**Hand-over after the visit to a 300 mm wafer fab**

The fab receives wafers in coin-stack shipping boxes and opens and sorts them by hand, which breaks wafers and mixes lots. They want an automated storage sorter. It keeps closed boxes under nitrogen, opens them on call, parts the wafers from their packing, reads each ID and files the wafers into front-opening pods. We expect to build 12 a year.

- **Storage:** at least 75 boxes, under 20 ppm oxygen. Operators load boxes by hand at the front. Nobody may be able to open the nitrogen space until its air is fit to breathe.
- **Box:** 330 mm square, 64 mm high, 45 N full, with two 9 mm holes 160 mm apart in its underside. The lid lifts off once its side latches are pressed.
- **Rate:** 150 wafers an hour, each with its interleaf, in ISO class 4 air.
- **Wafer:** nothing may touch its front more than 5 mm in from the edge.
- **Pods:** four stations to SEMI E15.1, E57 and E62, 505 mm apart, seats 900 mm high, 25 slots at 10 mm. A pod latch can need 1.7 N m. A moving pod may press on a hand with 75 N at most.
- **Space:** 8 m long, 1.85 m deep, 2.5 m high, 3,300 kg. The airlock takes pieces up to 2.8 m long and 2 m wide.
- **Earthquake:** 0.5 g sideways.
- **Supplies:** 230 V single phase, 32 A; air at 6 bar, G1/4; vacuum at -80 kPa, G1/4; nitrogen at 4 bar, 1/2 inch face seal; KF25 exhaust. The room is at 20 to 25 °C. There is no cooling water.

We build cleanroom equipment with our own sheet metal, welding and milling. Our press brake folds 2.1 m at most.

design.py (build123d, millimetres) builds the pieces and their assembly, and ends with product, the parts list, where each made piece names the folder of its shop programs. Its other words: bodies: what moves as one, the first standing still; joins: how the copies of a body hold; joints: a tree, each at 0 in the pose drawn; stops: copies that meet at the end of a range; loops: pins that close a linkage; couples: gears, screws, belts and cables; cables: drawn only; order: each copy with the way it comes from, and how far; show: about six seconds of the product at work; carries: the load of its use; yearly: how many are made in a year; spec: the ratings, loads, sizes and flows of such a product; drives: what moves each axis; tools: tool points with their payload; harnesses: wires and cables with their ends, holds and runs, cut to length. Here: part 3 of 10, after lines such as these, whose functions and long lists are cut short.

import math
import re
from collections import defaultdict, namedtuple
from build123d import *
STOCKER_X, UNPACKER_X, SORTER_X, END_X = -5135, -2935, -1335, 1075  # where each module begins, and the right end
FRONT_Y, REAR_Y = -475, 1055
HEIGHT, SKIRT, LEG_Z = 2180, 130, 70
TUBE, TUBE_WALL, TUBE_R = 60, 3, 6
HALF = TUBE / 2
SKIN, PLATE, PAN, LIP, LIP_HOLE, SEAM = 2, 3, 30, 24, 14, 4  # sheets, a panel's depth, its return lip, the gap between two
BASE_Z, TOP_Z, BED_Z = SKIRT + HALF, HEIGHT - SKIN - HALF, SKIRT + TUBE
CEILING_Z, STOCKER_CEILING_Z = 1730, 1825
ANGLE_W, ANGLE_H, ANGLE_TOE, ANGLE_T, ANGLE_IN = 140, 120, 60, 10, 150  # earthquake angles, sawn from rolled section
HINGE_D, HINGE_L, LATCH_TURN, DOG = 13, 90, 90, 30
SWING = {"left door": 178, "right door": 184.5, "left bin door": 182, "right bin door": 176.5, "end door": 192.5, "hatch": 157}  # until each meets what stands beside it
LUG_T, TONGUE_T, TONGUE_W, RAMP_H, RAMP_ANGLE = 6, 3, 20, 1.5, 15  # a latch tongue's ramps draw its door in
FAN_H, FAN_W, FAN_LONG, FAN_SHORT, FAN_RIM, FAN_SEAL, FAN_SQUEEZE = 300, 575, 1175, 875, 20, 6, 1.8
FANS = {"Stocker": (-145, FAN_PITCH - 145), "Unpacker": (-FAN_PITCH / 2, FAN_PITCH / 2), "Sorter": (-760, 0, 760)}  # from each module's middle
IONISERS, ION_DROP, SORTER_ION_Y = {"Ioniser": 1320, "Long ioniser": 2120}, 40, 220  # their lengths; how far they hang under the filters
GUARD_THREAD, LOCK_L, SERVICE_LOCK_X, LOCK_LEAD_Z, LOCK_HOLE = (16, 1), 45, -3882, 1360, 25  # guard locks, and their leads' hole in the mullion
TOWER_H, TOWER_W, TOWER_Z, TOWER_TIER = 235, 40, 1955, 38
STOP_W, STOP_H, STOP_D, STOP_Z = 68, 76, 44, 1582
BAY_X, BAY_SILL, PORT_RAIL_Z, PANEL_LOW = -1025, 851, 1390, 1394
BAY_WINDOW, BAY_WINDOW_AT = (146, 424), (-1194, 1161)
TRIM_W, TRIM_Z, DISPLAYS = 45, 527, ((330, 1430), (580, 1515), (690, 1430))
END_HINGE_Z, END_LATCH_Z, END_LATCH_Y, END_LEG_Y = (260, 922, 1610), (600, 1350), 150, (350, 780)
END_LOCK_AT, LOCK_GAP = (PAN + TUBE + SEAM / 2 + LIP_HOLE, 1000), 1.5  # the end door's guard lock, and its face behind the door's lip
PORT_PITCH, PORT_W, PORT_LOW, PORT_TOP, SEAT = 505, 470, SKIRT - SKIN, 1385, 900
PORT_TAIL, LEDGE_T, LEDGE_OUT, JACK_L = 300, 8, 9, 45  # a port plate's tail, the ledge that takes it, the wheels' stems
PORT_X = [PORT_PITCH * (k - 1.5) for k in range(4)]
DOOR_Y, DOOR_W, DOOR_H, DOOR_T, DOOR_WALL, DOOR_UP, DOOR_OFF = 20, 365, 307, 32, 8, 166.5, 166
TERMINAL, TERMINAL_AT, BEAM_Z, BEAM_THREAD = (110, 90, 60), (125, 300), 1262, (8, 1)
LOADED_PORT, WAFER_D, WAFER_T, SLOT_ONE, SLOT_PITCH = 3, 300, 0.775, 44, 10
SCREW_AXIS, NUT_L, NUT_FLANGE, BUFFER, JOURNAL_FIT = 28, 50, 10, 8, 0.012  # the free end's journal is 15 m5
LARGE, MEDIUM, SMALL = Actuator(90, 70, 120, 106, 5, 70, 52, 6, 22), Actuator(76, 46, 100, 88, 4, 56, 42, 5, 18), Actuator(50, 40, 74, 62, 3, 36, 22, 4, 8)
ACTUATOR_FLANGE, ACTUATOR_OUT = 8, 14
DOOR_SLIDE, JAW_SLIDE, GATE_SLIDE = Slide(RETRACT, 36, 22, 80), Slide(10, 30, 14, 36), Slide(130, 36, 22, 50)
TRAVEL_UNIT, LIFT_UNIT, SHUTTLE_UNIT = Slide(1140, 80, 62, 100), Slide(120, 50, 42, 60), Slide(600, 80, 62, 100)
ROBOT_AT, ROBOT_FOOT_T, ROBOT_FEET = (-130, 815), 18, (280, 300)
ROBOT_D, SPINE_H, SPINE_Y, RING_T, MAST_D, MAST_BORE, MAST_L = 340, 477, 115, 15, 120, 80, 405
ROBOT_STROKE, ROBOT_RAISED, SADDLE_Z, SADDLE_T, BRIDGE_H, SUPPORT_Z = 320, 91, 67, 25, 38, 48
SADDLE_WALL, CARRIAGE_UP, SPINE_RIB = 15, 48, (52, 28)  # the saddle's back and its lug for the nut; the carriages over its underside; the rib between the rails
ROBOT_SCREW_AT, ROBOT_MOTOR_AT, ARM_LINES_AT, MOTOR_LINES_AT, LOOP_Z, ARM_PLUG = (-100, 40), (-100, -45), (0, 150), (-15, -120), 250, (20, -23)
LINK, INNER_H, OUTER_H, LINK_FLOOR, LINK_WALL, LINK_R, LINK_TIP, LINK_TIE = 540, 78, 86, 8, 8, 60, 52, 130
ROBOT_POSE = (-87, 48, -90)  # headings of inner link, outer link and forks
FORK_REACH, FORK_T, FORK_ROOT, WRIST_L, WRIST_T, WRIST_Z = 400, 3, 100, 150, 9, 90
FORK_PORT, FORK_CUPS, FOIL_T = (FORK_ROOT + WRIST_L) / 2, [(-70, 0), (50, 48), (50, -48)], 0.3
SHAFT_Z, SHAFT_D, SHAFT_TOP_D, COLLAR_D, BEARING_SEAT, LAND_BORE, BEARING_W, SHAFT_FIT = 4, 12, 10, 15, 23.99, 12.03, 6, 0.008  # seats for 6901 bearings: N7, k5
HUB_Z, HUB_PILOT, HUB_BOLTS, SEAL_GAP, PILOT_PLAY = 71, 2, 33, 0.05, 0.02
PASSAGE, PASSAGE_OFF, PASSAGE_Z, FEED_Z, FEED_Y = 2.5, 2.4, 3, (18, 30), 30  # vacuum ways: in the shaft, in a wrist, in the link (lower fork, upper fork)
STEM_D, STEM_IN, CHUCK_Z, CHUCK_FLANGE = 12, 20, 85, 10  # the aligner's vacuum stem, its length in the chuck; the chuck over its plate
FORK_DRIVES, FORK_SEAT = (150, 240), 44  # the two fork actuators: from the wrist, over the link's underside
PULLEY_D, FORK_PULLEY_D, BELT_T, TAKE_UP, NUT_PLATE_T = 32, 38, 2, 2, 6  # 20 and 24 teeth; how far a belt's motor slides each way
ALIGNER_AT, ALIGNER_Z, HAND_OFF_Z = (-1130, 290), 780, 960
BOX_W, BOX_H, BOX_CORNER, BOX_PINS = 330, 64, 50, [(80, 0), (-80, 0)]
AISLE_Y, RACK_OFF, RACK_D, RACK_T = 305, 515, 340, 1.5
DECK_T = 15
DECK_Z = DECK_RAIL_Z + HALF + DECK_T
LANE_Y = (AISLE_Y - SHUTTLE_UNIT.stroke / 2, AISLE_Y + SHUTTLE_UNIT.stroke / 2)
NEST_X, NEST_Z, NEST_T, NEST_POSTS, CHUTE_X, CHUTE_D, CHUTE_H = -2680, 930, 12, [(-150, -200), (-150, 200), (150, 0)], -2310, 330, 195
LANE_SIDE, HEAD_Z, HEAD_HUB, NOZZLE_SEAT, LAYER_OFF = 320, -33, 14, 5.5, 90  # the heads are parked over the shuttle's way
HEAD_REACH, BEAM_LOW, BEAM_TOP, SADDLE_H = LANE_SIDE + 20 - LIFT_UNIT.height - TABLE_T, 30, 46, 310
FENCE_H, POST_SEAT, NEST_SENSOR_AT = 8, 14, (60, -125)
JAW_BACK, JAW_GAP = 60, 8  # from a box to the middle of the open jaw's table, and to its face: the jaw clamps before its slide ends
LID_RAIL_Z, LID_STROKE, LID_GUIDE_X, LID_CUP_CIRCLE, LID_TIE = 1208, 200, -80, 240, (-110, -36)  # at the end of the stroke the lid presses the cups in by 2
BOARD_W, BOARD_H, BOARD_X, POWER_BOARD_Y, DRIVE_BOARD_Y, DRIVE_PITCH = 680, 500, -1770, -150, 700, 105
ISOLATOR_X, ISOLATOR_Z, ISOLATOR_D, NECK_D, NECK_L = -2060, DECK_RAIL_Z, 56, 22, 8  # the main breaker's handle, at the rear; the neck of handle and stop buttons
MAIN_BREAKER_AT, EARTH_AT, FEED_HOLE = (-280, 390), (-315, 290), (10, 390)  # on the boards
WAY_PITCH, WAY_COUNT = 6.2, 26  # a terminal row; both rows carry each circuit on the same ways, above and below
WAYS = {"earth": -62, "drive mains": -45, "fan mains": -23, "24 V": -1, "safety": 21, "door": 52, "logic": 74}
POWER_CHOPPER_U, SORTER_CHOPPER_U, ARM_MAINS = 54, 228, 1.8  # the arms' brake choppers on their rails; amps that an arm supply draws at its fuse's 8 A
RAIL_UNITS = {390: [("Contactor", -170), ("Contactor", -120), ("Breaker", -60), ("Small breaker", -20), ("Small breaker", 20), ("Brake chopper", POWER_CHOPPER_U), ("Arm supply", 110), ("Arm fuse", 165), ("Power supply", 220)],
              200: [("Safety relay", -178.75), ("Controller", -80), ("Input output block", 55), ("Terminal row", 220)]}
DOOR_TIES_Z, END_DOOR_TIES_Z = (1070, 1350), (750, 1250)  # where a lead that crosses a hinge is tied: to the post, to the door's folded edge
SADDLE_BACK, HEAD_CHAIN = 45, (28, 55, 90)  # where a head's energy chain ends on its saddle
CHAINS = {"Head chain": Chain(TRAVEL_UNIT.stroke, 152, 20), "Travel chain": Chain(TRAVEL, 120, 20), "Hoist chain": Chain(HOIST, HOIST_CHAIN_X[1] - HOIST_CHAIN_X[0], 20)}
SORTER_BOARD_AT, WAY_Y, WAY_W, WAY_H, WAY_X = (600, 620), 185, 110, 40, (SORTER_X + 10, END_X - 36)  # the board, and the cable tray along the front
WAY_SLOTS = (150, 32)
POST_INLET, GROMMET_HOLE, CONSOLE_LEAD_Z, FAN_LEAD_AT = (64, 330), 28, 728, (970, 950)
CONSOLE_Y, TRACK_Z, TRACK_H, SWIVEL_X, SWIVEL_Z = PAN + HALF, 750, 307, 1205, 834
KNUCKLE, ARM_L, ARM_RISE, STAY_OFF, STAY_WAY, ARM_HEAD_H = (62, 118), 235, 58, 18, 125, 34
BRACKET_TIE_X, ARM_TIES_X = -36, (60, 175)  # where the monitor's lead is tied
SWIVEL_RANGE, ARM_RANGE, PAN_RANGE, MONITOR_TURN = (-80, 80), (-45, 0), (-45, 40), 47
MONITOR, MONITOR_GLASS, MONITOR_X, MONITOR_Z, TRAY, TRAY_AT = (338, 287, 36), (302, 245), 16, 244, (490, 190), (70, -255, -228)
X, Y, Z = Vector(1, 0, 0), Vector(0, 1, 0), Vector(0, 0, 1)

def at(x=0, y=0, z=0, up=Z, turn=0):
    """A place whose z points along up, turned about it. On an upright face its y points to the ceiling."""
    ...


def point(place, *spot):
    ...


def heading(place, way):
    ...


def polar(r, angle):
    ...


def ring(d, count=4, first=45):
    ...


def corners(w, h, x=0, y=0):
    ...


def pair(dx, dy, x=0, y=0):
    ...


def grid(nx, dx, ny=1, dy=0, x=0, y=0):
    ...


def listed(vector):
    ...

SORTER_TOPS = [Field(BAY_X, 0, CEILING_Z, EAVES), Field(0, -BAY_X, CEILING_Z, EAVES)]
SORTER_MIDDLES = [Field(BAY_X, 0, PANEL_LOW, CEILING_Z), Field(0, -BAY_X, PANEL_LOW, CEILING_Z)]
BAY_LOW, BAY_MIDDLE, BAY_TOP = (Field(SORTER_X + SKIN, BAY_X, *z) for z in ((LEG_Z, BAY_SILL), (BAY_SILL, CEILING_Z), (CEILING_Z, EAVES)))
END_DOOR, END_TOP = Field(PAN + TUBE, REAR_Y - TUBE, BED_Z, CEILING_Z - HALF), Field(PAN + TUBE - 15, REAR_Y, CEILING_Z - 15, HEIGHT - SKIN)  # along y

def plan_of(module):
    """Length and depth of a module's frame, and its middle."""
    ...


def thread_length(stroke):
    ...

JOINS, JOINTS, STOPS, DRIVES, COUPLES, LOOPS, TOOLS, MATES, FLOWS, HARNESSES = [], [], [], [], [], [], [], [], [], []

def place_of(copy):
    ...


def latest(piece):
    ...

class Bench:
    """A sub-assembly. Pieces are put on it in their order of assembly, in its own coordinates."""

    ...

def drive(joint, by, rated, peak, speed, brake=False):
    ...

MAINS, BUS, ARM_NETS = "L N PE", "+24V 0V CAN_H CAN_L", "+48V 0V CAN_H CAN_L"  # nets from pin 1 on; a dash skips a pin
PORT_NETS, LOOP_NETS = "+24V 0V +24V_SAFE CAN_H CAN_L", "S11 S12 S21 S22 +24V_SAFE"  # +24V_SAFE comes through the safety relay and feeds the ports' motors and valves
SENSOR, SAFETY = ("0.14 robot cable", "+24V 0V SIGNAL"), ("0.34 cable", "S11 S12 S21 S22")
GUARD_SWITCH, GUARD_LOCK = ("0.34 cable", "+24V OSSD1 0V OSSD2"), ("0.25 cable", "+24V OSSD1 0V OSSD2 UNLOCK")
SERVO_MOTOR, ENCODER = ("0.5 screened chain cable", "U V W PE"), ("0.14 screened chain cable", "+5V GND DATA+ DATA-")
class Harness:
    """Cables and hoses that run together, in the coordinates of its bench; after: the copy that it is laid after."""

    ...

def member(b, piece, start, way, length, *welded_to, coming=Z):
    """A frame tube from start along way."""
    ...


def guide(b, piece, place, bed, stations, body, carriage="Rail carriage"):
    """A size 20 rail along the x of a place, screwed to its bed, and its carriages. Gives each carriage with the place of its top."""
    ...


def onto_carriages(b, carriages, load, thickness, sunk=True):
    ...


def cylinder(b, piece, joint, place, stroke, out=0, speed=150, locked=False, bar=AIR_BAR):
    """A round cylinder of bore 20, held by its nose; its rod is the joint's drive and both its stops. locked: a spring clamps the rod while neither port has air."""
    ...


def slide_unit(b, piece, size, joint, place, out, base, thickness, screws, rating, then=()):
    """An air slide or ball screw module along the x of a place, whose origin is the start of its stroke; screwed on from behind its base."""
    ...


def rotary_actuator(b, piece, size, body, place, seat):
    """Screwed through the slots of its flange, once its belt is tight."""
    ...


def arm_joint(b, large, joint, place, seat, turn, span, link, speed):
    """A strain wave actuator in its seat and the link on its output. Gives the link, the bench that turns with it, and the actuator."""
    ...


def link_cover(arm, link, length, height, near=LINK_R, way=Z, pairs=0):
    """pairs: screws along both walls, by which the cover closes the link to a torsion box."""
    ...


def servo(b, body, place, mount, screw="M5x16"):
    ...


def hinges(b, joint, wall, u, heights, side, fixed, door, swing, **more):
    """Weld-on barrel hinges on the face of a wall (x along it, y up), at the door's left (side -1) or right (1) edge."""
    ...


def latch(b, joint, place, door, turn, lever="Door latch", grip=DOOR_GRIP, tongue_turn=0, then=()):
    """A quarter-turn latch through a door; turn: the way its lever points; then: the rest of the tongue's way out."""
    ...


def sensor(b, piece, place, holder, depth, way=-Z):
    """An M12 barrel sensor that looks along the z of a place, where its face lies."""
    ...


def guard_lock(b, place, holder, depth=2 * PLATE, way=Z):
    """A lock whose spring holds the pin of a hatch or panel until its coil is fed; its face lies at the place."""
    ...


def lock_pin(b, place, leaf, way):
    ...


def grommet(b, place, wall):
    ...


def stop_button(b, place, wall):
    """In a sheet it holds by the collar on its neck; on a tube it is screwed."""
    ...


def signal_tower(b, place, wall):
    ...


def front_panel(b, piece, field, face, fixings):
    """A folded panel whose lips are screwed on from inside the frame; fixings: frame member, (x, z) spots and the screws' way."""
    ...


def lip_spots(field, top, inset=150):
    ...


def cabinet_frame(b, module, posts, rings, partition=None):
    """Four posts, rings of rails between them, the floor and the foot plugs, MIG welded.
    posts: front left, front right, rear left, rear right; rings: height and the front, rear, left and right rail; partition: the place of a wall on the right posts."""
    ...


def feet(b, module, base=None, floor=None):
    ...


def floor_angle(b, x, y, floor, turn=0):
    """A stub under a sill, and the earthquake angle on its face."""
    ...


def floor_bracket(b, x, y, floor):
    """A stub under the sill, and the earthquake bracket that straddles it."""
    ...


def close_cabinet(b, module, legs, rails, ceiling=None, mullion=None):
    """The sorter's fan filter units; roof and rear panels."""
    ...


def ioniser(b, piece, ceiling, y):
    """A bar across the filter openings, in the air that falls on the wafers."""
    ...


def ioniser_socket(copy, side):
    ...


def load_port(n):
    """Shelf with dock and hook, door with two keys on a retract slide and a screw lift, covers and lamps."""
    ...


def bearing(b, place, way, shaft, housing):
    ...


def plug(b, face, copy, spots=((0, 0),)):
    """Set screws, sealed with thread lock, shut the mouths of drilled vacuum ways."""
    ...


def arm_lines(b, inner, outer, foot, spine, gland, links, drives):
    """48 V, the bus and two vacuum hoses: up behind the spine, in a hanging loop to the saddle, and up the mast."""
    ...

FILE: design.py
def wafer_robot():
    """A mast on two rails and a belt-driven ball screw, two links on strain wave actuators, and two belt-driven forks."""
    b = Bench("wafer robot", at(*ROBOT_AT, BED_Z + ROBOT_FOOT_T))
    low = SADDLE_Z + ROBOT_RAISED
    spine = b.put("Robot spine", at(0, SPINE_Y, 0))
    middle = SADDLE_Z + CARRIAGE_UP + ROBOT_STROKE / 2
    carriages = [c for x in (-50, 50) for c in guide(b, "Robot rail", at(x, SPINE_Y, middle, -Y, 90), spine, [ROBOT_RAISED - ROBOT_STROKE / 2], "robot lift")]
    saddle = b.put("Robot saddle", at(0, 0, low), -Y, "robot lift")
    onto_carriages(b, carriages, saddle, SADDLE_WALL, False)
    gland = b.put("Cable gland", at(0, 0, low + SADDLE_T), Z, "robot lift")
    mast = b.put("Robot mast", at(0, 0, low + SADDLE_T), Z, "robot lift")
    b.screw("M5x25", at(0, 0, low, -Z), ring(LARGE.bolts), saddle, mast, 10)

    start = at(*ROBOT_SCREW_AT, SADDLE_Z + SADDLE_WALL - BUFFER)
    flange = at(*ROBOT_SCREW_AT, low + SADDLE_WALL)
    screw, nut = b.unit(Z, ("Robot screw", start, "robot screw"), ("Robot screw nut", flange, "robot lift"))
    b.screw("M5x20", flange * Pos(0, 0, NUT_FLANGE), ring(38), nut, saddle)
    buffers = [b.put("Robot buffer", start * Pos(0, 0, z), way, "robot screw", press=screw) for z, way in ((0, -Z), (thread_length(ROBOT_STROKE) - BUFFER, Z))]
    g = b.aside("robot lift drive")
    bridge = g.put("Robot motor bridge", at(ROBOT_SCREW_AT[0], 0, 0))
    seat = at(*ROBOT_SCREW_AT, SUPPORT_Z)
    support, inner = g.unit(Z, ("Flange support", seat * at(0, 0, -19, -Z)), ("Flange support ring", seat * at(0, 0, -19, -Z), "robot screw"))
    JOINS.append([inner, screw, "press"])
    g.screw("M4x16", seat * Pos(0, 0, 10), ring(44), support, bridge)
    nuts = g.put("Motor nut plate", at(*ROBOT_MOTOR_AT, BRIDGE_H - 10 - NUT_PLATE_T), -Z)
    motor = servo(g, "robot lift motor", at(*ROBOT_MOTOR_AT, BRIDGE_H, -Z), nuts, "M5x25")
    b.fit(g, -Z)
    b.put("Lock nut", seat * at(0, 0, -19, -Z), -Z, "robot screw")
    driven = b.put("Screw pulley", at(*ROBOT_SCREW_AT, 4), -Z, "robot screw", clamp=screw)
    driver = b.put("Motor pulley", at(*ROBOT_MOTOR_AT, 4, turn=180), -Z, "robot lift motor", clamp=motor[1])
    belt = b.put("Lift belt", at(*ROBOT_SCREW_AT, 7.5, turn=-90), None)
    foot = b.put("Robot foot", at(0, 0, -ROBOT_FOOT_T), -Z)
    under = at(0, 0, -ROBOT_FOOT_T, -Z)
    b.screw("M8x25", under, grid(3, 65, y=-SPINE_Y - 10) + grid(2, 28, y=SPINE_RIB[1] - SPINE_Y - 10), foot, spine, 9)
    b.screw("M6x20", under, pair(0, 166, ROBOT_SCREW_AT[0], 5), foot, bridge, 9)
    top = b.aside("robot top ring")
    crown = top.put("Robot top ring", at(0, 0, SPINE_H))
    top.put("Screw bush", at(*ROBOT_SCREW_AT, SPINE_H), -Z, press=crown)
    b.fit(top, Z)
    b.screw("M6x20", at(0, SPINE_Y + 10, SPINE_H + RING_T), pair(140, 0), crown, spine, 7)
    shell = b.put("Robot shell")
    for angle in (0, 90, 180):
        b.screw("M4x10", Rot(0, 0, -angle) * at(ROBOT_D / 2 + RACK_T, 0, SPINE_H + RING_T / 2, X), [(0, 0)], shell, crown, kind="Button screw")
    b.joint("slide", "robot lift", flange, (-ROBOT_RAISED, ROBOT_STROKE - ROBOT_RAISED), [(nut, buffer) for buffer in buffers])
    b.joint("hinge", "robot screw", seat)
    b.joint("hinge", "robot lift motor", at(*ROBOT_MOTOR_AT, BRIDGE_H))
    COUPLES.extend([{"follows": "robot screw", "drive": "robot lift", "ratio": -36, "between": [screw, nut], "unit": True},
                    {"follows": "robot lift motor", "drive": "robot screw", "between": [driver, driven], "belt": belt}])
    drive("robot lift", motor, 700, 2000, 400, True)

    first, second, forks = ROBOT_POSE
    a = b.within(at(0, 0, low + SADDLE_T + MAST_L), "robot lift")
    inner_link, upper_arm, shoulder = arm_joint(a, True, "robot shoulder", at(), mast, first, (-255, 75), "Inner link", 180)
    link, a, elbow = arm_joint(upper_arm, False, "robot elbow", at(LINK, 0, INNER_H), inner_link, second - first, (-170, 170), "Outer link", 180)
    for side, z in zip((1, -1), FEED_Z):
        plug(a, at(LINK, side * LINK_TIP, z, side * Y), link)
    w = a.within(at(LINK, 0, 0, turn=forks - second))
    s = w.aside("wrist spindle", body="upper fork")
    shaft = s.put("Wrist shaft")
    plug(s, at(0, 0, SHAFT_Z, -Z), shaft, pair(2 * PASSAGE_OFF, 0))
    bearing(s, at(0, 0, FORK_SEAT - BEARING_W), -Z, shaft, link)
    w.fit(s, Z)
    bearing(w, at(0, 0, SHAFT_Z), -Z, shaft, link)
    level, drives = FORK_SEAT + ACTUATOR_OUT, [shoulder, elbow]
    wheel = w.put("Wrist pulley", at(0, 0, level), Z, "upper fork", clamp=shaft)
    s = w.aside("wrist hub", body="lower fork")
    hub = s.put("Wrist hub", at(0, 0, HUB_Z))
    bearing(s, at(0, 0, HUB_Z), -Z, shaft, hub)
    s.put("Hub spacer", at(0, 0, HUB_Z + BEARING_W), body="upper fork")
    bearing(s, at(0, 0, WRIST_Z - HUB_PILOT - BEARING_W), Z, shaft, hub)
    w.fit(s, Z)
    for fork, back, pulley, rise, follower in (("upper fork", FORK_DRIVES[0], "Low", 0, wheel), ("lower fork", FORK_DRIVES[1], "High", 13, hub)):
        seat = at(LINK - back, 0, FORK_SEAT)
        parts = rotary_actuator(a, "Small actuator", SMALL, fork + " motor", seat, link)
        driver = a.put(pulley + " fork pulley", at(LINK - back, 0, level), Z, fork + " motor")
        a.screw("M4x12", at(LINK - back, 0, level + rise + 12), pair(SMALL.holes, 0), driver, parts[1], rise + 5, grip=7)
        belt = a.put(pulley + " fork belt", at(LINK - back, 0, level + rise + 1.5), None)
        a.joint("hinge", fork + " motor", seat)
        w.joint("hinge", fork, at(0, 0, level), (-170 - forks + second, 170 - forks + second))
        COUPLES.append({"follows": fork + " motor", "drive": fork, "between": [driver, follower], "belt": belt})
        drive(fork, parts, 3.5, 8, 300)
        drives.append(parts[0])
    arm_lines(b, upper_arm, a, foot, spine, gland, (inner_link, link), drives)
    link_cover(upper_arm, inner_link, LINK, INNER_H, way=[3 * Z, -200 * Y], pairs=4)
    link_cover(a, link, LINK, OUTER_H, LINK_TIP, pairs=2)
    for fork, piece, z in (("lower fork", "Lower wrist", WRIST_Z), ("upper fork", "Upper wrist", WRIST_Z + SLOT_PITCH)):
        f, seat = w.aside(fork + " hand", at(0, 0, z), fork), at(FORK_REACH, 0, WRIST_T - FORK_T)
        blade = f.put("Wafer fork", seat)
        f.put("Fork foil", seat, -Z, glue=blade)
        wrist = f.put(piece, way=-Z)
        plug(f, at(WRIST_L, 0, PASSAGE_Z, X), wrist)
        f.screw("M3x6", at(FORK_PORT, 0, WRIST_T), corners(28, 40), blade, wrist, 1.2, "Button screw")
        f.tool(blade, (FORK_REACH, 0, WRIST_T), 0.13)
        w.fit(f, Z)
        if fork == "lower fork":
            w.screw("M3x8", at(0, 0, z + WRIST_T), ring(HUB_BOLTS, 3, 60), wrist, hub, WRIST_T - 3.5, grip=3.5)
        else:
            JOINS.append([wrist, shaft, "press"])
            w.screw("M4x16", at(-16 - SHAFT_TOP_D / 2 + 0.5, 0, z + WRIST_T / 2, -X), [(0, 0)], [], wrist, kind="Set screw")
    return b, foot


def aligner(b, table):
    """A chuck on a torque motor, with notch sensor and ID camera at the wafer's edge."""
    a = b.aside("aligner", at(*ALIGNER_AT, ALIGNER_Z + 12))
    plate = a.put("Aligner plate", at(0, 0, -12))
    under = at(0, 0, -12, -Z)
    a.put("Vacuum stem", press=plate)
    parts = a.unit(Z, ("Torque motor", at()), ("Torque motor rotor", at(), "aligner"))
    a.screw("M5x12", under, ring(95, 3, 0), plate, parts[0], 6, grip=6)
    chuck = a.put("Aligner chuck", at(0, 0, CHUCK_Z), Z, "aligner")
    a.screw("M5x16", at(0, 0, CHUCK_Z + CHUCK_FLANGE), ring(65, 3, 0), chuck, parts[1], grip=CHUCK_FLANGE)
    for piece, turn in (("Notch sensor", 20), ("ID camera", -20)):
        place = at(turn=turn) * Pos(0, -WAFER_D / 2 - 22, 0)
        a.screw("M5x12", place * under, pair(18, 0), plate, a.put(piece, place), 6, grip=6)
    a.joint("hinge", "aligner", at())
    drive("aligner", parts, 3, 9, 360)
    a.tool(chuck, (0, 0, HAND_OFF_Z - ALIGNER_Z - 12), 0.13)
    b.fit(a, Y)
    b.screw("M6x20", at(*ALIGNER_AT, ALIGNER_Z + 12), pair(136, 0), plate, table)


# ---------------------------------------------------------------- sorter
def sorter_board(b, board):
    """Terminals, the arm's supply, remote inputs and outputs, a servo drive and the air and vacuum block, behind the end door."""
    s = b.within(at(*SORTER_BOARD_AT, SKIRT, X))
    r = s.aside("sorter rail", at(0, 400))
    rail = r.put("DIN rail")
    for piece, u in (("Input output block", -160), ("Terminal row", 0), ("Arm supply", 150), ("Arm fuse", 202), ("Brake chopper", SORTER_CHOPPER_U)):
        r.put(piece, at(u, 0, 2), 550 * X, clamp=rail)
    s.fit(r, Z)
    s.screw("M5x8", at(0, 400, 1), pair(500, 0), rail, board, kind="Button screw")
    for piece, spot, apart in (("Servo drive", (250, 200), 186), ("Air block", (-150, 220), 106)):
        s.screw("M5x8", at(*spot, 3), pair(0, apart), s.put(piece, at(*spot)), board, kind="Button screw")
    s.screw("M6x10", at(300, 460), [(0, 0)], [], board, kind="Earth screw")


def tray_tie(h, name, column, lane, d):
    """A tie through the tray's slots, round a bundle of that diameter; over the robot's bearers, an adhesive mount."""
    spot = (sum(WAY_X) / 2 + WAY_SLOTS[0] * column, WAY_Y + WAY_SLOTS[1] * lane, BED_Z + SKIN + d / 2)
    tray = f"Cable tray-{1 + (column > 0)}"
    h.pad(name, spot, X, tray) if abs(column) == 1 else h.hold(name, spot, X, tie=tray)


def port_supplies(b):
    """Both 24 V rails with the bus, air and vacuum go from the board to port 4, and on from each port's terminal to the next."""
    x, y = SORTER_BOARD_AT

    def tap(h, name, n, side, column):
        u, terminal = PORT_X[n - 1] + TERMINAL_AT[0], f"Port terminal-{n}"
        h.end(name + " bus", terminal, "M17 5", (u + 30 * side, DOOR_Y, TERMINAL_AT[1]), Y, keyed="plug in, socket out")
        h.end(name + " air", terminal, "fitting", (u + 11 * side, DOOR_Y, TERMINAL_AT[1]), Y, Z, pitch=13)
        tray_tie(h, name, column, -1.3, 14)
        for end in (" bus", " air"):
            h.run(name + end, (u + 35 * side, 110, 280), name)

    for n, (source, sink) in {4: (5, 7), 3: (6, 5), 2: (2, 1), 1: (-1, -2)}.items():
        h = Harness(b, f"port {n} supply", "@port 4")
        if n == 4:
            h.end("out bus", latest("Input output block"), "M17 5", (x + 35, y - 230, 530), -Y)
            h.end("out air", "Air block-1", "fitting", (x + 40, y - 240, 350), X, Z, pitch=20)
            h.pad("out", (x + 110, WAY_Y + 58, BED_Z + WAY_H + 7), Y, "Cable tray-2")
            h.run("out bus", (x + 60, y - 310, 490), (x + 105, y - 320, 300), "out")
            h.run("out air", (x + 100, y - 270, 310), "out")
            u = PORT_X[3] + TERMINAL_AT[0]
            h.end("in bus", "Port terminal-4", "M17 5", (u + 30, DOOR_Y, TERMINAL_AT[1]), Y, keyed="plug in, socket out")
            h.end("in air", "Port terminal-4", "fitting", (u + 11, DOOR_Y, TERMINAL_AT[1]), Y, Z, pitch=13)
            for end in ("in bus", "in air"):
                h.run("out", (u - 60, 175, 275), (u + 15, 125, 305), end)
        else:
            tap(h, "out", n + 1, -1, source)
            tap(h, "in", n, 1, sink)
            h.run("out", "in")
        h.cable("out bus", "in bus", "0.75 screened cable", PORT_NETS, 0.8 * n)
        h.hoses("out air", "in air", 2, 6)


def drive_plugs(h, name, axis, pins):
    x, y = SORTER_BOARD_AT
    for k, (line, by) in enumerate(((" drive", f"pluggable 5.08 {pins}"), (" count", "Micro-Fit 4")), 2 * axis):
        h.end(name + line, latest("Servo drive"), by, (x + 45 + 30 * k, y + 225, 246), -Z, Y, fitted_in_place=True, keyed="coding pins")
        h.run(name + line, (x + 40 + 22 * k, y + 185, 185), "rear")


def lift_lines(b):
    """The robot's lift motor, with its brake and encoder."""
    h, (x, y), (rx, ry), foot = Harness(b, "robot lift", "@aligner"), SORTER_BOARD_AT, ROBOT_AT, BED_Z + ROBOT_FOOT_T
    h.pad("rear", (x + 5.5, y + 70, 165), Y, "Sorter board-1")
    h.pad("front", (x + 6, y - 225, 225), Y, "Sorter board-1")
    drive_plugs(h, "lift", 1, 6)
    for name, column in (("tray", 3), ("robot", 1)):
        tray_tie(h, name, column, 1.2, 12)
    u, v = rx + MOTOR_LINES_AT[0], ry + MOTOR_LINES_AT[1]
    h.pad("floor", (u, ry - 290, SKIRT + 5.5), Y, "Sorter floor-1")
    h.run("rear", "front", (x + 2, 290, 240), (x - 45, 238, 250), (x - 150, 224, 230), "tray", 2 * WAY_SLOTS[0], "robot", (rx + 45, 230, 242), (u, 290, 235), "floor", cover="braid")
    h.end("lift motor", latest("Braked servo"), "lead", (rx + ROBOT_MOTOR_AT[0] + 9, ry + ROBOT_MOTOR_AT[1] - 35, foot + 113), X)
    h.run("floor", (u, v - 35, SKIRT + 22), (u, v, foot - 9), (u - 8, v + 8, foot + 73), "lift motor")
    h.cable("lift drive", "lift motor", SERVO_MOTOR[0], SERVO_MOTOR[1] + " BRAKE+ BRAKE-", 2.8)
    h.cable("lift count", "lift motor", *ENCODER, skip=6)


def motion_lines(b):
    """From drive, arm supply, inputs and vacuum valves along the tray to the robot's foot and up the aligner's pedestal."""
    h, (x, y), (rx, ry), (ax, ay) = Harness(b, "sorter motion", "@aligner"), SORTER_BOARD_AT, ROBOT_AT, ALIGNER_AT
    board, inputs, foot, top = "Sorter board-1", latest("Input output block"), BED_Z + ROBOT_FOOT_T, ALIGNER_Z + 12
    h.pad("rear", (x + 7, y + 70, 185), Y, board)
    h.pad("front", (x + 9.5, y - 305, 240), Y, board)
    drive_plugs(h, "chuck", 0, 4)
    h.end("48 V", latest("Brake chopper"), "ferrule", (x + 30, y + SORTER_CHOPPER_U, 487.5), -Z, Y, pitch=7)
    h.run("48 V", (x + 25, y + 185, 435), (x + 20, y + 150, 230), "rear")
    for k, name in enumerate(("notch input", "camera port", "arm bus")):
        h.end(name, inputs, f"pluggable 3.81 {4 + (name == 'arm bus')}", (x + 77, y - 205 + 25 * k, 515), X, Y, keyed="coding pins")
        h.run(name, (x + 120, y - 205 + 20 * k, 470), (x + 60, y - 215, 290), "front")
    for name, v in (("chuck valve", -95), ("fork valves", -65)):
        h.end(name, "Air block-1", "fitting", (x + 20, y + v, 306), -Z, Y, pitch=18)
        h.run(name, (x + 18, y + v - 45, 255), "front")
    for name, column, d in (("tray", 3, 18), ("robot", 1, 18), ("middle", -2, 13), ("left", -5, 13)):
        tray_tie(h, name, column, 0.6, d)
    h.run("rear", "front", (x - 30, 245, 252), (x - 130, 208, 235), "tray", "robot", "middle", "left", cover="braid")

    h.pad("floor", (rx + 10, ry - 290, SKIRT + 6), Y, "Sorter floor-1")
    h.run("robot", (rx + 50, 215, 240), (rx + 5, 275, 240), "floor", cover="braid")
    h.end("arm", "Robot foot-1", "Micro-Fit 5", (rx, ry + ARM_PLUG[0], foot + ARM_PLUG[1]), -Y, X, mates="robot arm.base")
    h.end("forks", "Robot foot-1", "fitting", (rx + 22, ry + ARM_PLUG[0], foot + ARM_PLUG[1]), -Y, X, pitch=10, mates="robot arm.vacuum")
    for name in ("arm", "forks"):
        h.run("floor", name)

    for name, z in (("post", 400), ("cap", 620)):
        h.pad(name, (ax + HALF + 7, ay, z), Z, "Aligner pedestal-1")
    h.run("left", (ax + 110, 215, 240), (ax + 50, ay - 20, 310), "post", "cap", cover="braid")
    for name, z in (("chuck motor", 11), ("chuck encoder", 22)):
        h.end(name, "Torque motor-1", "lead", (ax + 18, ay - 64, top + z), X)
        h.run("cap", (ax + 115 + z, ay - 35, top - 60), (ax + 92, ay - 62, top + z - 2), name)
    for name, copy, side in (("notch", "Notch sensor-1", 1), ("camera", "ID camera-1", -1)):
        place = at(ax, ay, top, turn=20 * side) * Pos(0, -WAFER_D / 2 - 35 - side, 20)
        h.end(name, copy, "lead", place.position, heading(place, -Y))
        h.run("cap", (ax + 45, ay - 70, top - 95), point(place, 0, -25, -75), point(place, 0, -40, -30), name)
    h.end("chuck", "Aligner plate-1", "fitting", (ax, ay + 70, top - 6), Y)
    h.run("cap", (ax + 35, ay + 55, top - 95), (ax + 10, ay + 100, top - 40), "chuck")

    h.cable("chuck drive", "chuck motor", *SERVO_MOTOR, 1.8)
    h.cable("chuck count", "chuck encoder", *ENCODER)
    h.cable("48 V", "arm", "0.75 cable", "+48V 0V", 3)
    h.cable("arm bus", "arm", "0.25 screened cable", "- - CAN_H CAN_L +24V_SAFE")
    h.cable("notch input", "notch", "0.25 cable", "+24V 0V SIGNAL", 0.2)
    h.cable("camera port", "camera", "0.25 screened cable", "+24V 0V TX RX", 0.5)
    h.hoses("chuck valve", "chuck")
    h.hoses("fork valves", "forks", 2)

def board_lines(b):
    """Over the rail: mains, 24 V and earth for the board; then up the door's post to the fans, and over the hinge to the pressure displays."""
    h, (x, y), post = Harness(b, "sorter board", "Short fan unit-3"), SORTER_BOARD_AT, END_X - TUBE - 5
    board, row, inputs, drive_unit, fan_z = "Sorter board-1", latest("Terminal row"), latest("Input output block"), latest("Servo drive"), CEILING_Z + 140
    fans = [plan_of("Sorter")[2] + u for u in FANS["Sorter"]]
    for name, u, v in (("left", 4.5, -100), ("middle", 8, 85), ("right", 8, 215)):
        h.pad(name, (x + u, y + v, 620), Y, board)
    for name, copy, by, spot, pad in (("24 V", row, "ferrule", (30, WAYS["24 V"], 558), "left"), ("safe", row, "ferrule", (30, WAYS["safety"] + 2 * WAY_PITCH, 558), "left"), ("earth", row, "ferrule", (22, WAYS["earth"], 558), "middle"),
                                      ("supply mains", row, "ferrule", (8, WAYS["drive mains"], 558), "middle"), ("drive mains", row, "ferrule", (18, WAYS["drive mains"], 558), "middle"),
                                      ("fan mains", row, "ferrule", (18, WAYS["fan mains"], 558), "middle"), ("inputs", inputs, "ferrule", (22, -150, 580), "left"),
                                      ("supply", latest("Arm supply"), "ferrule", (40, 150, 592.5), "middle")):
        h.end(name, copy, by, (x + spot[0], y + spot[1], spot[2]), Z, Y, pitch=6.2)
        h.run(name, pad)
    for name, by, v in (("block port", "JST XH 8", -165), *((f"gauge {n}", "JST XH 3", -167 - 9 * n) for n in (1, 2, 3)), ("network", "RJ45", -212)):
        h.end(name, inputs, by, (x + 38, y + v, 580), Z, X, keyed="numbered sleeves")
        h.run(name, (x + 28, y + v / 2 - 60, 642), "left")
    h.end("block", "Air block-1", "JST XH 8", (x + 25, y - 40, 370), Y, Z)
    h.end("drive", drive_unit, "pluggable 5.08 3", (x + 45, y + 270, 414), Z, Y)
    h.end("drive network", drive_unit, "RJ45", (x + 85, y + 270, 414), Z, Y)
    h.end("stud", latest("Earth screw M6x10"), "ring M6", (x, y + 300, 590), -Y, X)
    h.run("left", "middle", "right", cover="braid")
    h.run("left", (x + 50, y - 65, 600), (x + 75, y - 10, 450), "block")
    h.run("right", "stud")
    for name in ("drive", "drive network"):
        h.run("right", (x + 35, y + 265, 570), name)
    h.pad("sill", (x + 220, REAR_Y - 45, BED_Z + 5), X, "Sorter rear rail-1")
    h.tie("waist", (END_X - TUBE, REAR_Y - 42, END_DOOR_TIES_Z[0]), -X, "Door post-1", 11)
    for name, z in (("foot", 400), ("head", 1550)):
        h.pad(name, (post, REAR_Y - 48, z), Z, "Door post-1")
    h.run("right", (x + 25, y + 330, 590), (x + 90, REAR_Y - 50, 270), "sill", (post - 45, REAR_Y - 46, 235), "foot", "waist", "head", cover="braid")
    h.end("fan", "Short fan unit-3", "pluggable 5.08 3", (fans[2] + FAN_W / 2 - 2, 900, fan_z), X, Y, fitted_in_place=True)
    h.run("head", (*FAN_LEAD_AT, CEILING_Z - 50), (*FAN_LEAD_AT, CEILING_Z + 20), (FAN_LEAD_AT[0] - 5, 915, fan_z - 25), "fan")
    h.tie("hinge", (END_X - 16, END_DOOR.x1 - SEAM / 2 - SKIN, END_DOOR_TIES_Z[1]), -Y, "End door-1", 8)
    h.pad("door", (END_X - 6, 780, 1370), Y, "End door-1")
    h.run("waist", 540, (post - 8, 975, 900), (post + 20, 945, 1080), "hinge", "door", cover="spiral")
    for n, (v, z) in enumerate(DISPLAYS, 1):
        h.end(f"display {n}", f"Pressure display-{n}", "JST XH 3", (END_X - 24, v, z), -X, Y, keyed="by its length")
        h.run("door", (END_X - 55, v + 35, z - 15), f"display {n}")
        h.wires(f"gauge {n}", f"display {n}", "AWG26", f"+24V 0V GAUGE{n}")
    h.wires("24 V", "inputs", "1.5 mm2", "+24V 0V", 6)
    h.words["wires"].append(["+24V_SAFE", "safe.1", "inputs.3", "0.75 mm2 violet", 3.2])
    h.wires("earth", "stud", "2.5 mm2", "PE")
    h.wires("supply mains", "supply", "2.5 mm2 flex", MAINS, ARM_MAINS)
    h.wires("drive mains", "drive", "2.5 mm2 flex", MAINS, 4)
    h.cable("fan mains", "fan", "1.5 cable", MAINS, 1.5)
    h.cable("block port", "block", "0.14 cable", "+24V 0V VALVE1 VALVE2 VALVE3 AIR VACUUM ROOM")
    h.ready_made("network", "drive network", "Cat6", 5.5)
    for n, (left, right) in enumerate(zip(fans, fans[1:]), 1):
        h = Harness(b, f"fan {n}", "Short fan unit-3")
        h.end("out", f"Short fan unit-{n + 1}", "pluggable 5.08 3", (right - FAN_W / 2 + 2, 900, fan_z), -X, Y)
        h.end("in", f"Short fan unit-{n}", "pluggable 5.08 3", (left + FAN_W / 2 - 2, 900, fan_z), X, Y)
        h.run("out", ((left + right) / 2, 900, fan_z - 25), "in")
        h.cable("out", "in", "1.5 cable", MAINS, 0.5 * n)


def front_lines(b):
    """Through the console's post to stop button and tower; along it to the end door's guard lock and ioniser."""
    h, (x, y), post, side = Harness(b, "sorter front", "Mouse-1"), SORTER_BOARD_AT, "Console post-1", END_X - TUBE - 4
    row, inputs, inside = latest("Terminal row"), latest("Input output block"), END_X - HALF - 6
    h.pad("edge", (x + 7, y - 315, 405), Y, "Sorter board-1")
    for name, v in (("stop loop", WAYS["safety"] - WAY_PITCH / 2), ("door loop", WAYS["door"])):
        h.end(name, row, "ferrule", (x + 26, y + v, 502), -Z, Y, pitch=6.2)
        h.run(name, (x + 34, y + v - 35, 440), (x + 45, y - 200, 412), "edge")
    for name, v in (("lamps", -200), ("ions", -175)):
        h.end(name, inputs, "pluggable 3.81 " + ("6" if name == "lamps" else "2"), (x + 42, y + v, 480), -Z, Y)
        h.run(name, (x + 38, y + v - 25, 440), "edge")
    tray_tie(h, "right", 7, 0.6, 14)
    h.hold("post", (inside, CONSOLE_Y, 560), Z)
    h.run("edge", (x + 35, 245, 370), (x + 170, 205, 240), "right", (side - 25, 180, 225), (side - 60, 95, 295), (END_X - TUBE, *POST_INLET), (inside + 12, CONSOLE_Y, 385), "post", cover="braid")
    for name, copy, z in (("stop", latest("Stop guard"), STOP_Z), ("tower", latest("Signal tower"), TOWER_Z)):
        h.end(name, copy, "lead", (END_X - NECK_L * (name == "stop"), CONSOLE_Y - 6, z), -X)
        h.run("post", (inside, CONSOLE_Y - 6, z - 40), name)
    for name, z in (("low", 480), ("middle", 900), ("high", 1560)):
        h.pad(name, (side, CONSOLE_Y + 20, z), Z, post)
    h.end("door", latest("Guard lock"), "lead", (END_X - PAN - LOCK_GAP - LOCK_L, *END_LOCK_AT), -X)
    h.end("ioniser", "Long ioniser-1", "lead", ioniser_socket("Long ioniser-1", 1), X)
    h.run("right", (side - 5, 170, 260), "low", "middle", (side - 48, 100, 968), "door")
    h.run("middle", (side, PAN + TUBE + 8, PORT_RAIL_Z - 45), (side, PAN + TUBE + 8, PORT_RAIL_Z + 45), "high", (side - 5, 130, 1635), (side - 25, SORTER_ION_Y - 10, 1662), "ioniser")
    h.cable("stop loop", "stop", *SAFETY)
    h.cable("door loop", "door", *GUARD_LOCK)
    h.cable("lamps", "tower", "0.25 cable", "0V RED AMBER GREEN BLUE WHITE", 0.2)
    h.cable("ions", "ioniser", "0.5 cable", "+24V 0V", 0.7)


def trunk(b):
    """From the boards under the unpacker's deck to the sorter's board and the console, once the modules are bolted together."""
    h, (x, y), row = Harness(b, "sorter trunk", latest("Screw M10x20")), SORTER_BOARD_AT, latest("Terminal row")
    for name, v in (("board", -110), ("edge", -310)):
        h.pad(name, (x + 10, y + v, 440), Y, "Sorter board-1")
    h.pad("power", (BOARD_X + 325, -160, 225), X, "Power board-1")
    h.pad("drives", (BOARD_X + 300, 708, 382), X, "Drive board-1")
    h.pad("front floor", (SORTER_X - TUBE - 30, 0, SKIRT + 10), Y, "Unpacker floor-1")
    h.pad("rear floor", (SORTER_X - TUBE - 30, 370, SKIRT + 8), Y, "Unpacker floor-1")
    for k, column in enumerate((-7, -4, -1, 2)):
        tray_tie(h, f"tray {k}", column, -0.4, 24)
    h.run("power", (SORTER_X - 55, -115, 210), "front floor", (SORTER_X - 70, 120, 190), (SORTER_X, 170, 210), "tray 0", cover="braid")
    h.run("drives", (SORTER_X - 65, 680, 355), (SORTER_X - 85, 510, 175), "rear floor", (SORTER_X - 70, 230, 190), (SORTER_X, 180, 210), "tray 0", cover="braid")
    h.run("tray 0", "tray 1", "tray 2", "tray 3", (x - 170, 175, 260), (x - 10, 225, 420), "edge", "board", cover="braid")
    for name, *cable in (("drive mains", "2.5 cable", MAINS, 4 + ARM_MAINS), ("fan mains", "1.5 cable", MAINS, 1.5), ("24 V", "2.5 cable", "+24V 0V", 6), ("safety", "0.75 cable", LOOP_NETS, 3.2), ("door", *GUARD_LOCK)):
        h.end(name + " out", "Terminal row-1", "ferrule", (BOARD_X + 220 + WAYS[name], -172, 302), -Z, X, pitch=6.2)
        h.end(name + " in", row, "ferrule", (x + 14, y + WAYS[name], 502), -Z, Y, pitch=6.2)
        h.run(name + " out", (BOARD_X + 235 + WAYS[name], -168, 245), "power")
        h.run("board", name + " in")
        h.cable(name + " out", name + " in", *cable)
    for name, v in (("network out", 725), ("console out", 750)):
        h.end(name, "Computer-1", "RJ45", (BOARD_X - 110, v, 445), X, keyed="coloured boots")
        h.run(name, (BOARD_X + 70, 715, 385), "drives")
    h.end("air out", "Air service unit-1", "fitting", (BOARD_X - 173, 725, 350), X)
    h.end("vacuum out", "Valve manifold-1", "fitting", (BOARD_X + 200, 720, 334), Z)
    h.run("air out", (BOARD_X + 70, 715, 378), "drives")
    h.run("vacuum out", "drives")
    h.end("network in", latest("Input output block"), "RJ45", (x + 20, y - 220, 480), -Z)
    h.run("edge", "network in")
    for name, v in (("air in", -235), ("vacuum in", -210)):
        h.end(name, "Air block-1", "fitting", (x + 28, y + v, 394), Z)
        h.run("edge", name)
        h.hoses(name.replace(" in", " out"), name, 1, 8)
    h.ready_made("network out", "network in", "Cat6", 5.5)

    monitor, arm, inside = place_of("Monitor-1"), place_of("Console arm-1"), END_X - HALF - 6
    tray_tie(h, "right", 6, -0.4, 7)
    h.hold("bracket", (SWIVEL_X + BRACKET_TIE_X, CONSOLE_Y, SWIVEL_Z - 23), X, tie="Console bracket-1")
    for name, u in zip(("elbow", "wrist"), ARM_TIES_X):
        h.hold(name, point(arm, u, -34, 0), heading(arm, X), tie="Console arm-1")
    h.end("monitor", "Monitor-1", "RJ45", point(monitor, 24, -85, 0), heading(monitor, -Z))
    h.run("tray 3", "right", (END_X - 150, 95, 280), (END_X - TUBE, *POST_INLET), (inside + 12, CONSOLE_Y, 385), (inside, CONSOLE_Y, CONSOLE_LEAD_Z - 40), (END_X, CONSOLE_Y, CONSOLE_LEAD_Z),
          (1118, CONSOLE_Y, 740), (1132, CONSOLE_Y, 788), "bracket", (1260, CONSOLE_Y, 825), (1310, CONSOLE_Y, 895), "elbow", "wrist", (1422, 88, 1085), (1402, 125, 1140), (1378, 130, 1205), (1388, 120, 1270), "monitor")
    h.ready_made("console out", "monitor", "Cat6", 7)  # HDBaseT: video, USB and power on one cable


def sorter():
    b = Bench("sorter")
    _, deep, x, y = plan_of("Sorter")
    sides = ("Sorter cross rail",) * 2
    legs, rails, floor = cabinet_frame(b, "Sorter", ("Bay post", "Console post", "Rear post", "Door post"),
                                       {BASE_Z: ("Port sill", "Sorter rear rail", *sides), CEILING_Z: ("Sorter ceiling rail", "Sorter rear rail", *sides),
                                        TOP_Z: ("Sorter top rail", "Sorter rear rail", *sides)})
    base, head, top = rails.values()
    wall, mullion_x, clear = PAN + HALF, BAY_X + 5, CEILING_Z - HALF - BED_Z
    mullion = member(b, "Bay mullion", (mullion_x, wall, BED_Z), Z, clear, base["front"], head["front"], coming=-Y)
    lintel = member(b, "Port lintel", (mullion_x + HALF, wall, PORT_RAIL_Z), X, END_X - TUBE - mullion_x - HALF, mullion, legs[1], coming=-Y)
    for u in (-PORT_PITCH, 0, PORT_PITCH):
        member(b, "Port mullion", (u, wall, BED_Z), Z, PORT_RAIL_Z - HALF - BED_Z, base["front"], lintel, coming=-Y)
    b.put("Port jamb", at(END_X - TUBE, PAN + TUBE_R, BED_Z), -Y, weld=legs[1])
    rear_mullion = member(b, "Sorter rear mullion", (x, REAR_Y - HALF, BED_Z), Z, clear, base["rear"], head["rear"], coming=Y)
    bearer = lambda piece, u: member(b, piece, (u, PAN + TUBE, BASE_Z), Y, deep - 2 * TUBE, base["front"], base["rear"])
    bearers = [bearer("Robot bearer", ROBOT_AT[0] + side * ROBOT_FEET[0] / 2) for side in (-1, 1)]
    pedestal = member(b, "Aligner pedestal", (*ALIGNER_AT, BED_Z), Z, ALIGNER_Z - 10 - BED_Z, bearer("Sorter cross rail", ALIGNER_AT[0]))
    table = b.put("Pedestal cap", at(*ALIGNER_AT, ALIGNER_Z - 10), weld=pedestal)
    ceiling = b.put("Sorter ceiling", at(x, y, CEILING_Z), weld=head.values())

    for turn, sill, tube in zip((180, 0), (base["left"], base["right"]), bearers):
        b.put("Cable tray", at(sum(WAY_X) / 2, WAY_Y, BED_Z, turn=turn), weld=[sill, tube])
    board = b.put("Sorter board", at(*SORTER_BOARD_AT, SKIRT, X), weld=floor)
    b.put("Port ledge", at(0, PAN, PORT_LOW - LEDGE_T), -Z, weld=floor)
    for piece, field, tubes in (("Bay window panel", BAY_MIDDLE, [legs[0], mullion]), ("Bay top panel", BAY_TOP, [head["front"], top["front"]])):
        b.put(piece, at(field.x, PAN, field.z, -Y), -Y, weld=tubes)
    # End wall and its door
    end = at(END_X, 0, 0, X)
    b.put("End top skin", end * Pos(END_TOP.x, END_TOP.z), X, weld=[head["right"], top["right"]])
    keeper = b.put("End door keeper", end * Pos(END_DOOR.x0, END_DOOR.z, -PAN - LUG_T), X, weld=legs[1])
    d = b.within(end, "end door")
    door = d.put("End door", at(END_DOOR.x, END_DOOR.z, -PAN))
    d.put("Bow handle", at(END_LATCH_Y + 75, 1090), weld=door)
    hinges(b, "end door", end, END_DOOR.x1, END_HINGE_Z, 1, legs[3], door, SWING["end door"], after={"end latch 1": LATCH_TURN, "end latch 2": LATCH_TURN})
    for v in END_LEG_Y:
        floor_bracket(b, END_X - HALF, v, floor)
    floor_angle(b, SORTER_X + ANGLE_IN, PAN + ANGLE_T + SKIN, floor)
    # Fitted out, once welded and coated
    feet(b, "Sorter", floor=floor)
    b.put("Bay pane", at(BAY_WINDOW_AT[0], SKIN, BAY_WINDOW_AT[1], Y), [10 * Y, 15 * X, 300 * Y], glue="Bay window panel-1")
    for spot in DISPLAYS:
        d.hole(door, at(*spot), NECK_D, SKIN)
        d.put("Pressure display", at(*spot), clamp=door)
    for k, z in enumerate(END_LATCH_Z, 1):
        latch(b, f"end latch {k}", end * Pos(END_LATCH_Y, z), door, -90, "Key latch", tongue_turn=180)
    lock = end * Pos(*END_LOCK_AT, -PAN)
    lock_pin(b, lock * at(up=-Z), door, -50 * X)
    guard_lock(b, lock * Pos(0, 0, -LOCK_GAP), keeper, way=-Z)
    sorter_board(b, board)
    for place, wall_copy in ((at(END_X - TUBE, *POST_INLET, -X), legs[1]), (at(END_X, CONSOLE_Y, CONSOLE_LEAD_Z, X), legs[1]), (at(*FAN_LEAD_AT, CEILING_Z + PLATE), ceiling)):
        grommet(b, place, wall_copy)
    robot, foot = wafer_robot()
    b.fit(robot, [5 * Z, 420 * X, 1200 * Y])
    for side, tube in zip((-1, 1), bearers):
        b.screw("M6x30", at(*ROBOT_AT, BED_Z + ROBOT_FOOT_T), pair(0, ROBOT_FEET[1], side * ROBOT_FEET[0] / 2), foot, tube, then=[150 * side * X, 1200 * Y])
    aligner(b, table)
    ioniser(b, "Long ioniser", ceiling, SORTER_ION_Y)
    for n, u in enumerate(PORT_X, 1):
        port, plate, terminal = load_port(n)
        b.fit(port, -Y)
        for tube, z, apart in ((base["front"], BASE_Z, 360), (lintel, PORT_TOP - 11, 340)):
            b.screw("M8x16", at(u, PAN + TUBE, z, Y), pair(apart, 0), tube, plate, TUBE - TUBE_WALL)

    # Front
    for field in SORTER_MIDDLES:
        front_panel(b, "Sorter middle panel", field, 0, [(lintel, lip_spots(field, False)), (head["front"], lip_spots(field, True))])
    for field in SORTER_TOPS:
        front_panel(b, "Sorter top panel", field, 0, [(head["front"], lip_spots(field, False)), (top["front"], lip_spots(field, True))])
    inset = SEAM / 2 + LIP_HOLE
    front_panel(b, "Bay low panel", BAY_LOW, 0, [(tube, [(u, z) for z in (250, 780)]) for tube, u in ((legs[0], BAY_LOW.x0 + inset), (mullion, BAY_LOW.x1 - inset))])
    trim = b.put("Corner trim", at(END_X - TRIM_W / 2, PAN, TRIM_Z), -Y)
    b.screw("M5x8", at(END_X - TRIM_W / 2, 0, 0, -Y), [(0, TRIM_Z + 120), (0, HEIGHT - 90)], trim, legs[1], PAN - SKIN, "Button screw")
    signal_tower(b, end * Pos(CONSOLE_Y - 6, TOWER_Z), legs[1])
    stop_button(b, end * Pos(CONSOLE_Y - 6, STOP_Z), legs[1])
    console(b, legs[1])
    return b, legs, lambda whole: close_cabinet(whole, "Sorter", legs, rails, ceiling, rear_mullion)


def console(b, post):
    """A bought wall arm: swivel, parallel lift with its own spring and friction, and a swivel that carries monitor and tray."""
    foot = at(SWIVEL_X, CONSOLE_Y, SWIVEL_Z)
    low = foot * at(KNUCKLE[0], 0, KNUCKLE[1], -Y)
    high = low * Pos(*polar(ARM_L, ARM_RISE))
    stay, rise = Pos(*polar(STAY_OFF, STAY_WAY)), Rot(0, 0, ARM_RISE)
    neck = at(*(high.position + ARM_HEAD_H * Z))
    top = neck * Rot(0, 0, MONITOR_TURN)
    track, bracket, knuckle, arm, _, head, stand, tray = b.unit(
        X, ("Console track", at(END_X, CONSOLE_Y, TRACK_Z)), ("Console bracket", foot), ("Console knuckle", foot, "console swivel"), ("Console arm", low * rise, "console lift"),
        ("Console stay", low * stay * rise, "console stay"), ("Console head", high, "console head"), ("Console stand", top, "console pan"), ("Console tray", top * Pos(*TRAY_AT), "console pan"))
    b.screw("M6x20", at(END_X + 45, CONSOLE_Y, TRACK_Z, X), [(0, 18), (0, TRACK_H - 70), (0, TRACK_H - 22)], track, post, 30)
    b.joint("hinge", "console swivel", foot, SWIVEL_RANGE, [(knuckle, bracket)] * 2, holds_by=[knuckle, bracket])
    b.joint("hinge", "console lift", low, ARM_RANGE, [(arm, knuckle)] * 2, on="console swivel", holds_by=[arm, knuckle])
    b.joint("hinge", "console stay", low * stay, on="console swivel")
    b.joint("hinge", "console head", high, on="console lift")
    b.joint("hinge", "console pan", neck, PAN_RANGE, [(stand, head)] * 2, on="console head", holds_by=[stand, head])
    LOOPS.append({"between": ["console stay", "console head"], "at": listed((high * stay).position), "axis": [0, -1, 0]})
    s = b.within(top, "console pan")
    monitor, glass = s.unit(-Y, *[(piece, at(MONITOR_X, -35, MONITOR_Z, -Y)) for piece in ("Monitor", "Monitor screen")])
    JOINS.append([glass, monitor, "glue"])
    s.screw("M4x12", at(MONITOR_X, -29, MONITOR_Z, Y), corners(100, 100), stand, monitor, grip=6)  # VESA 100
    s.put("Keyboard", Pos(*TRAY_AT) * at(-50, 0, 3), -Y, rests=tray)
    s.put("Mouse", Pos(*TRAY_AT) * at(172, -10, 3), -Y, rests=tray)


# ---------------------------------------------------------------- unpacker
def lane(b, n, deck):
    """Nest with its jaw, chute, and a Bernoulli head on a travel and a lift module."""
    y, side, name = LANE_Y[n - 1], 2 * n - 3, lambda what: f"lane {n} {what}"
    s = b.aside(name("nest"), at(NEST_X, y, NEST_Z))
    nest = s.put("Nest plate")
    posts = s.several("Nest post", [at(*spot, DECK_Z - NEST_Z) for spot in NEST_POSTS], -Z, press=nest)
    sensor(s, "Proximity sensor", at(*NEST_SENSOR_AT, -1), nest, NEST_T)
    table, top = slide_unit(s, "Jaw slide", JAW_SLIDE, name("jaw"), at(0, -BOX_W / 2 - JAW_BACK, 0, turn=90), 0, nest, NEST_T, ("M4x16", pair(56, 0)), (40, 47, 50))
    s.screw("M4x12", top * Pos(0, 0, 6), pair(24, 0), s.put("Moving jaw", top, body=name("jaw")), table, grip=6)
    b.fit(s, Z)
    for post, (u, v) in zip(posts, NEST_POSTS):
        b.screw("M6x30", at(NEST_X + u, y + v, DECK_Z - DECK_T, -Z), [(0, 0)], deck, post)
    b.put("Chute", at(CHUTE_X, y, DECK_Z - 5), rests=deck)

    table, top = slide_unit(b, "Travel module", TRAVEL_UNIT, name("travel"), at(NEST_X, y + side * LANE_SIDE, DECK_Z), TRAVEL_UNIT.stroke, deck, DECK_T, ("M6x30", grid(2, 1000, 2, 56)), (170, 500, 500))
    t = b.aside(name("head"), top * Rot(0, 0, 90 - 90 * side), name("travel"))
    saddle = t.put("Head saddle")
    slider, face = slide_unit(t, "Lift module", LIFT_UNIT, name("lift"), at(0, 20, 174, -Y, 90), LIFT_UNIT.stroke, saddle, SADDLE_BACK - 20, ("M6x30", pair(120, 0)), (300, 900, 250, True))
    h = t.within(at(*face.position), name("lift"))
    arm = h.put("Head arm", way=-Y)
    h.screw("M5x16", at(0, -10, -4, -Y), corners(34, 32), arm, slider, grip=10)
    head = h.put("Pick head", at(0, -HEAD_REACH, HEAD_Z), -Z)
    h.put("Head nozzle", at(0, -HEAD_REACH, HEAD_Z + NOZZLE_SEAT), -Z)
    sensor(h, "Layer sensor", at(0, LAYER_OFF - HEAD_REACH, 5, -Z), arm, BEAM_TOP)
    h.tool(head, (0, -HEAD_REACH, HEAD_Z - 2), 0.13)
    h.flow("air", 6, (0, -HEAD_REACH, BEAM_TOP - 3), (20, -HEAD_REACH, HEAD_Z + 2), 1)
    b.fit(t, Z)
    b.screw("M5x16", t.origin * Pos(0, 0, 10), corners(80, 34, 0, -11), saddle, table, grip=10)
    anchor = at(NEST_X + TRAVEL_UNIT.stroke / 2 + HEAD_CHAIN[0], y + side * (LANE_SIDE + HEAD_CHAIN[1]), DECK_Z + CHAINS["Head chain"].height / 2, -Y)
    chain(b, "Head chain", anchor, deck, Z, saddle, -side, -side)
    return nest


def lid_lifter(b, n, rail):
    """Three cups on a guided cylinder over the nest."""
    joint = f"lane {n} lid"
    s = b.aside(joint + " lifter", at(NEST_X, LANE_Y[n - 1], LID_RAIL_Z + HALF))
    bracket = s.put("Lid bracket")
    s.put("Guide bush", at(LID_GUIDE_X, 0, 0), press=bracket)
    cylinder(s, "Lid cylinder", joint, at(0, 0, 15, -Z), LID_STROKE, locked=True)
    g = s.aside(joint + " gripper", at(0, 0, -29), joint)
    plate = g.put("Lid plate")
    g.put("Guide rod", at(LID_GUIDE_X, 0, 0), press=plate)
    g.several("Lid cup", [at(*spot) for spot in ring(LID_CUP_CIRCLE, 3, 0)], -Z)
    g.tool(plate, (0, 0, -17), 0.5)
    s.fit(g, -Z)
    b.fit(s, [(60 if n == 2 else 100) * X, (2400 - 600 * n) * Y])
    b.screw("M6x20", at(UNPACKER_X + HALF, LANE_Y[n - 1], LID_RAIL_Z + HALF + 15), pair(0, 70), bracket, rail)


def control_boards(b, board, plate):
    """Mains and control gear behind the right door; drives, computer and valves behind the rear panel."""
    p, d = b.within(place_of(board)), b.within(place_of(plate))
    p.screw("M4x12", at(*MAIN_BREAKER_AT, 70), pair(25, 90), p.put("Main breaker", at(*MAIN_BREAKER_AT)), board, 62)
    p.screw("M6x10", at(*EARTH_AT), [(0, 0)], [], board, kind="Earth screw")
    for z, devices in RAIL_UNITS.items():
        r = p.aside(devices[0][0].lower() + " rail", at(0, z))
        rail = r.put("DIN rail", at(45))
        for piece, u in devices:
            if piece == "Controller":  # hooked on between its neighbours
                r.put(piece, at(u, 0, 7.5), 550 * X)
            else:
                r.put(piece, at(u, 0, 2), 550 * X, clamp=rail)
        p.fit(r, Z)
        p.screw("M5x8", at(45, z, 1), pair(525, 0), rail, board, kind="Button screw")
    for piece, spot, apart in [("Servo drive", (-270 + DRIVE_PITCH * k, 380), 186) for k in range(2)] + [("Computer", (220, 380), 186), ("Valve manifold", (-140, 160), 106), ("Air service unit", (220, 165), 172)]:
        d.screw("M5x8", at(*spot, 3), pair(0, apart), d.put(piece, at(*spot)), plate, kind="Button screw")


UNDER_DECK = DECK_Z - DECK_T
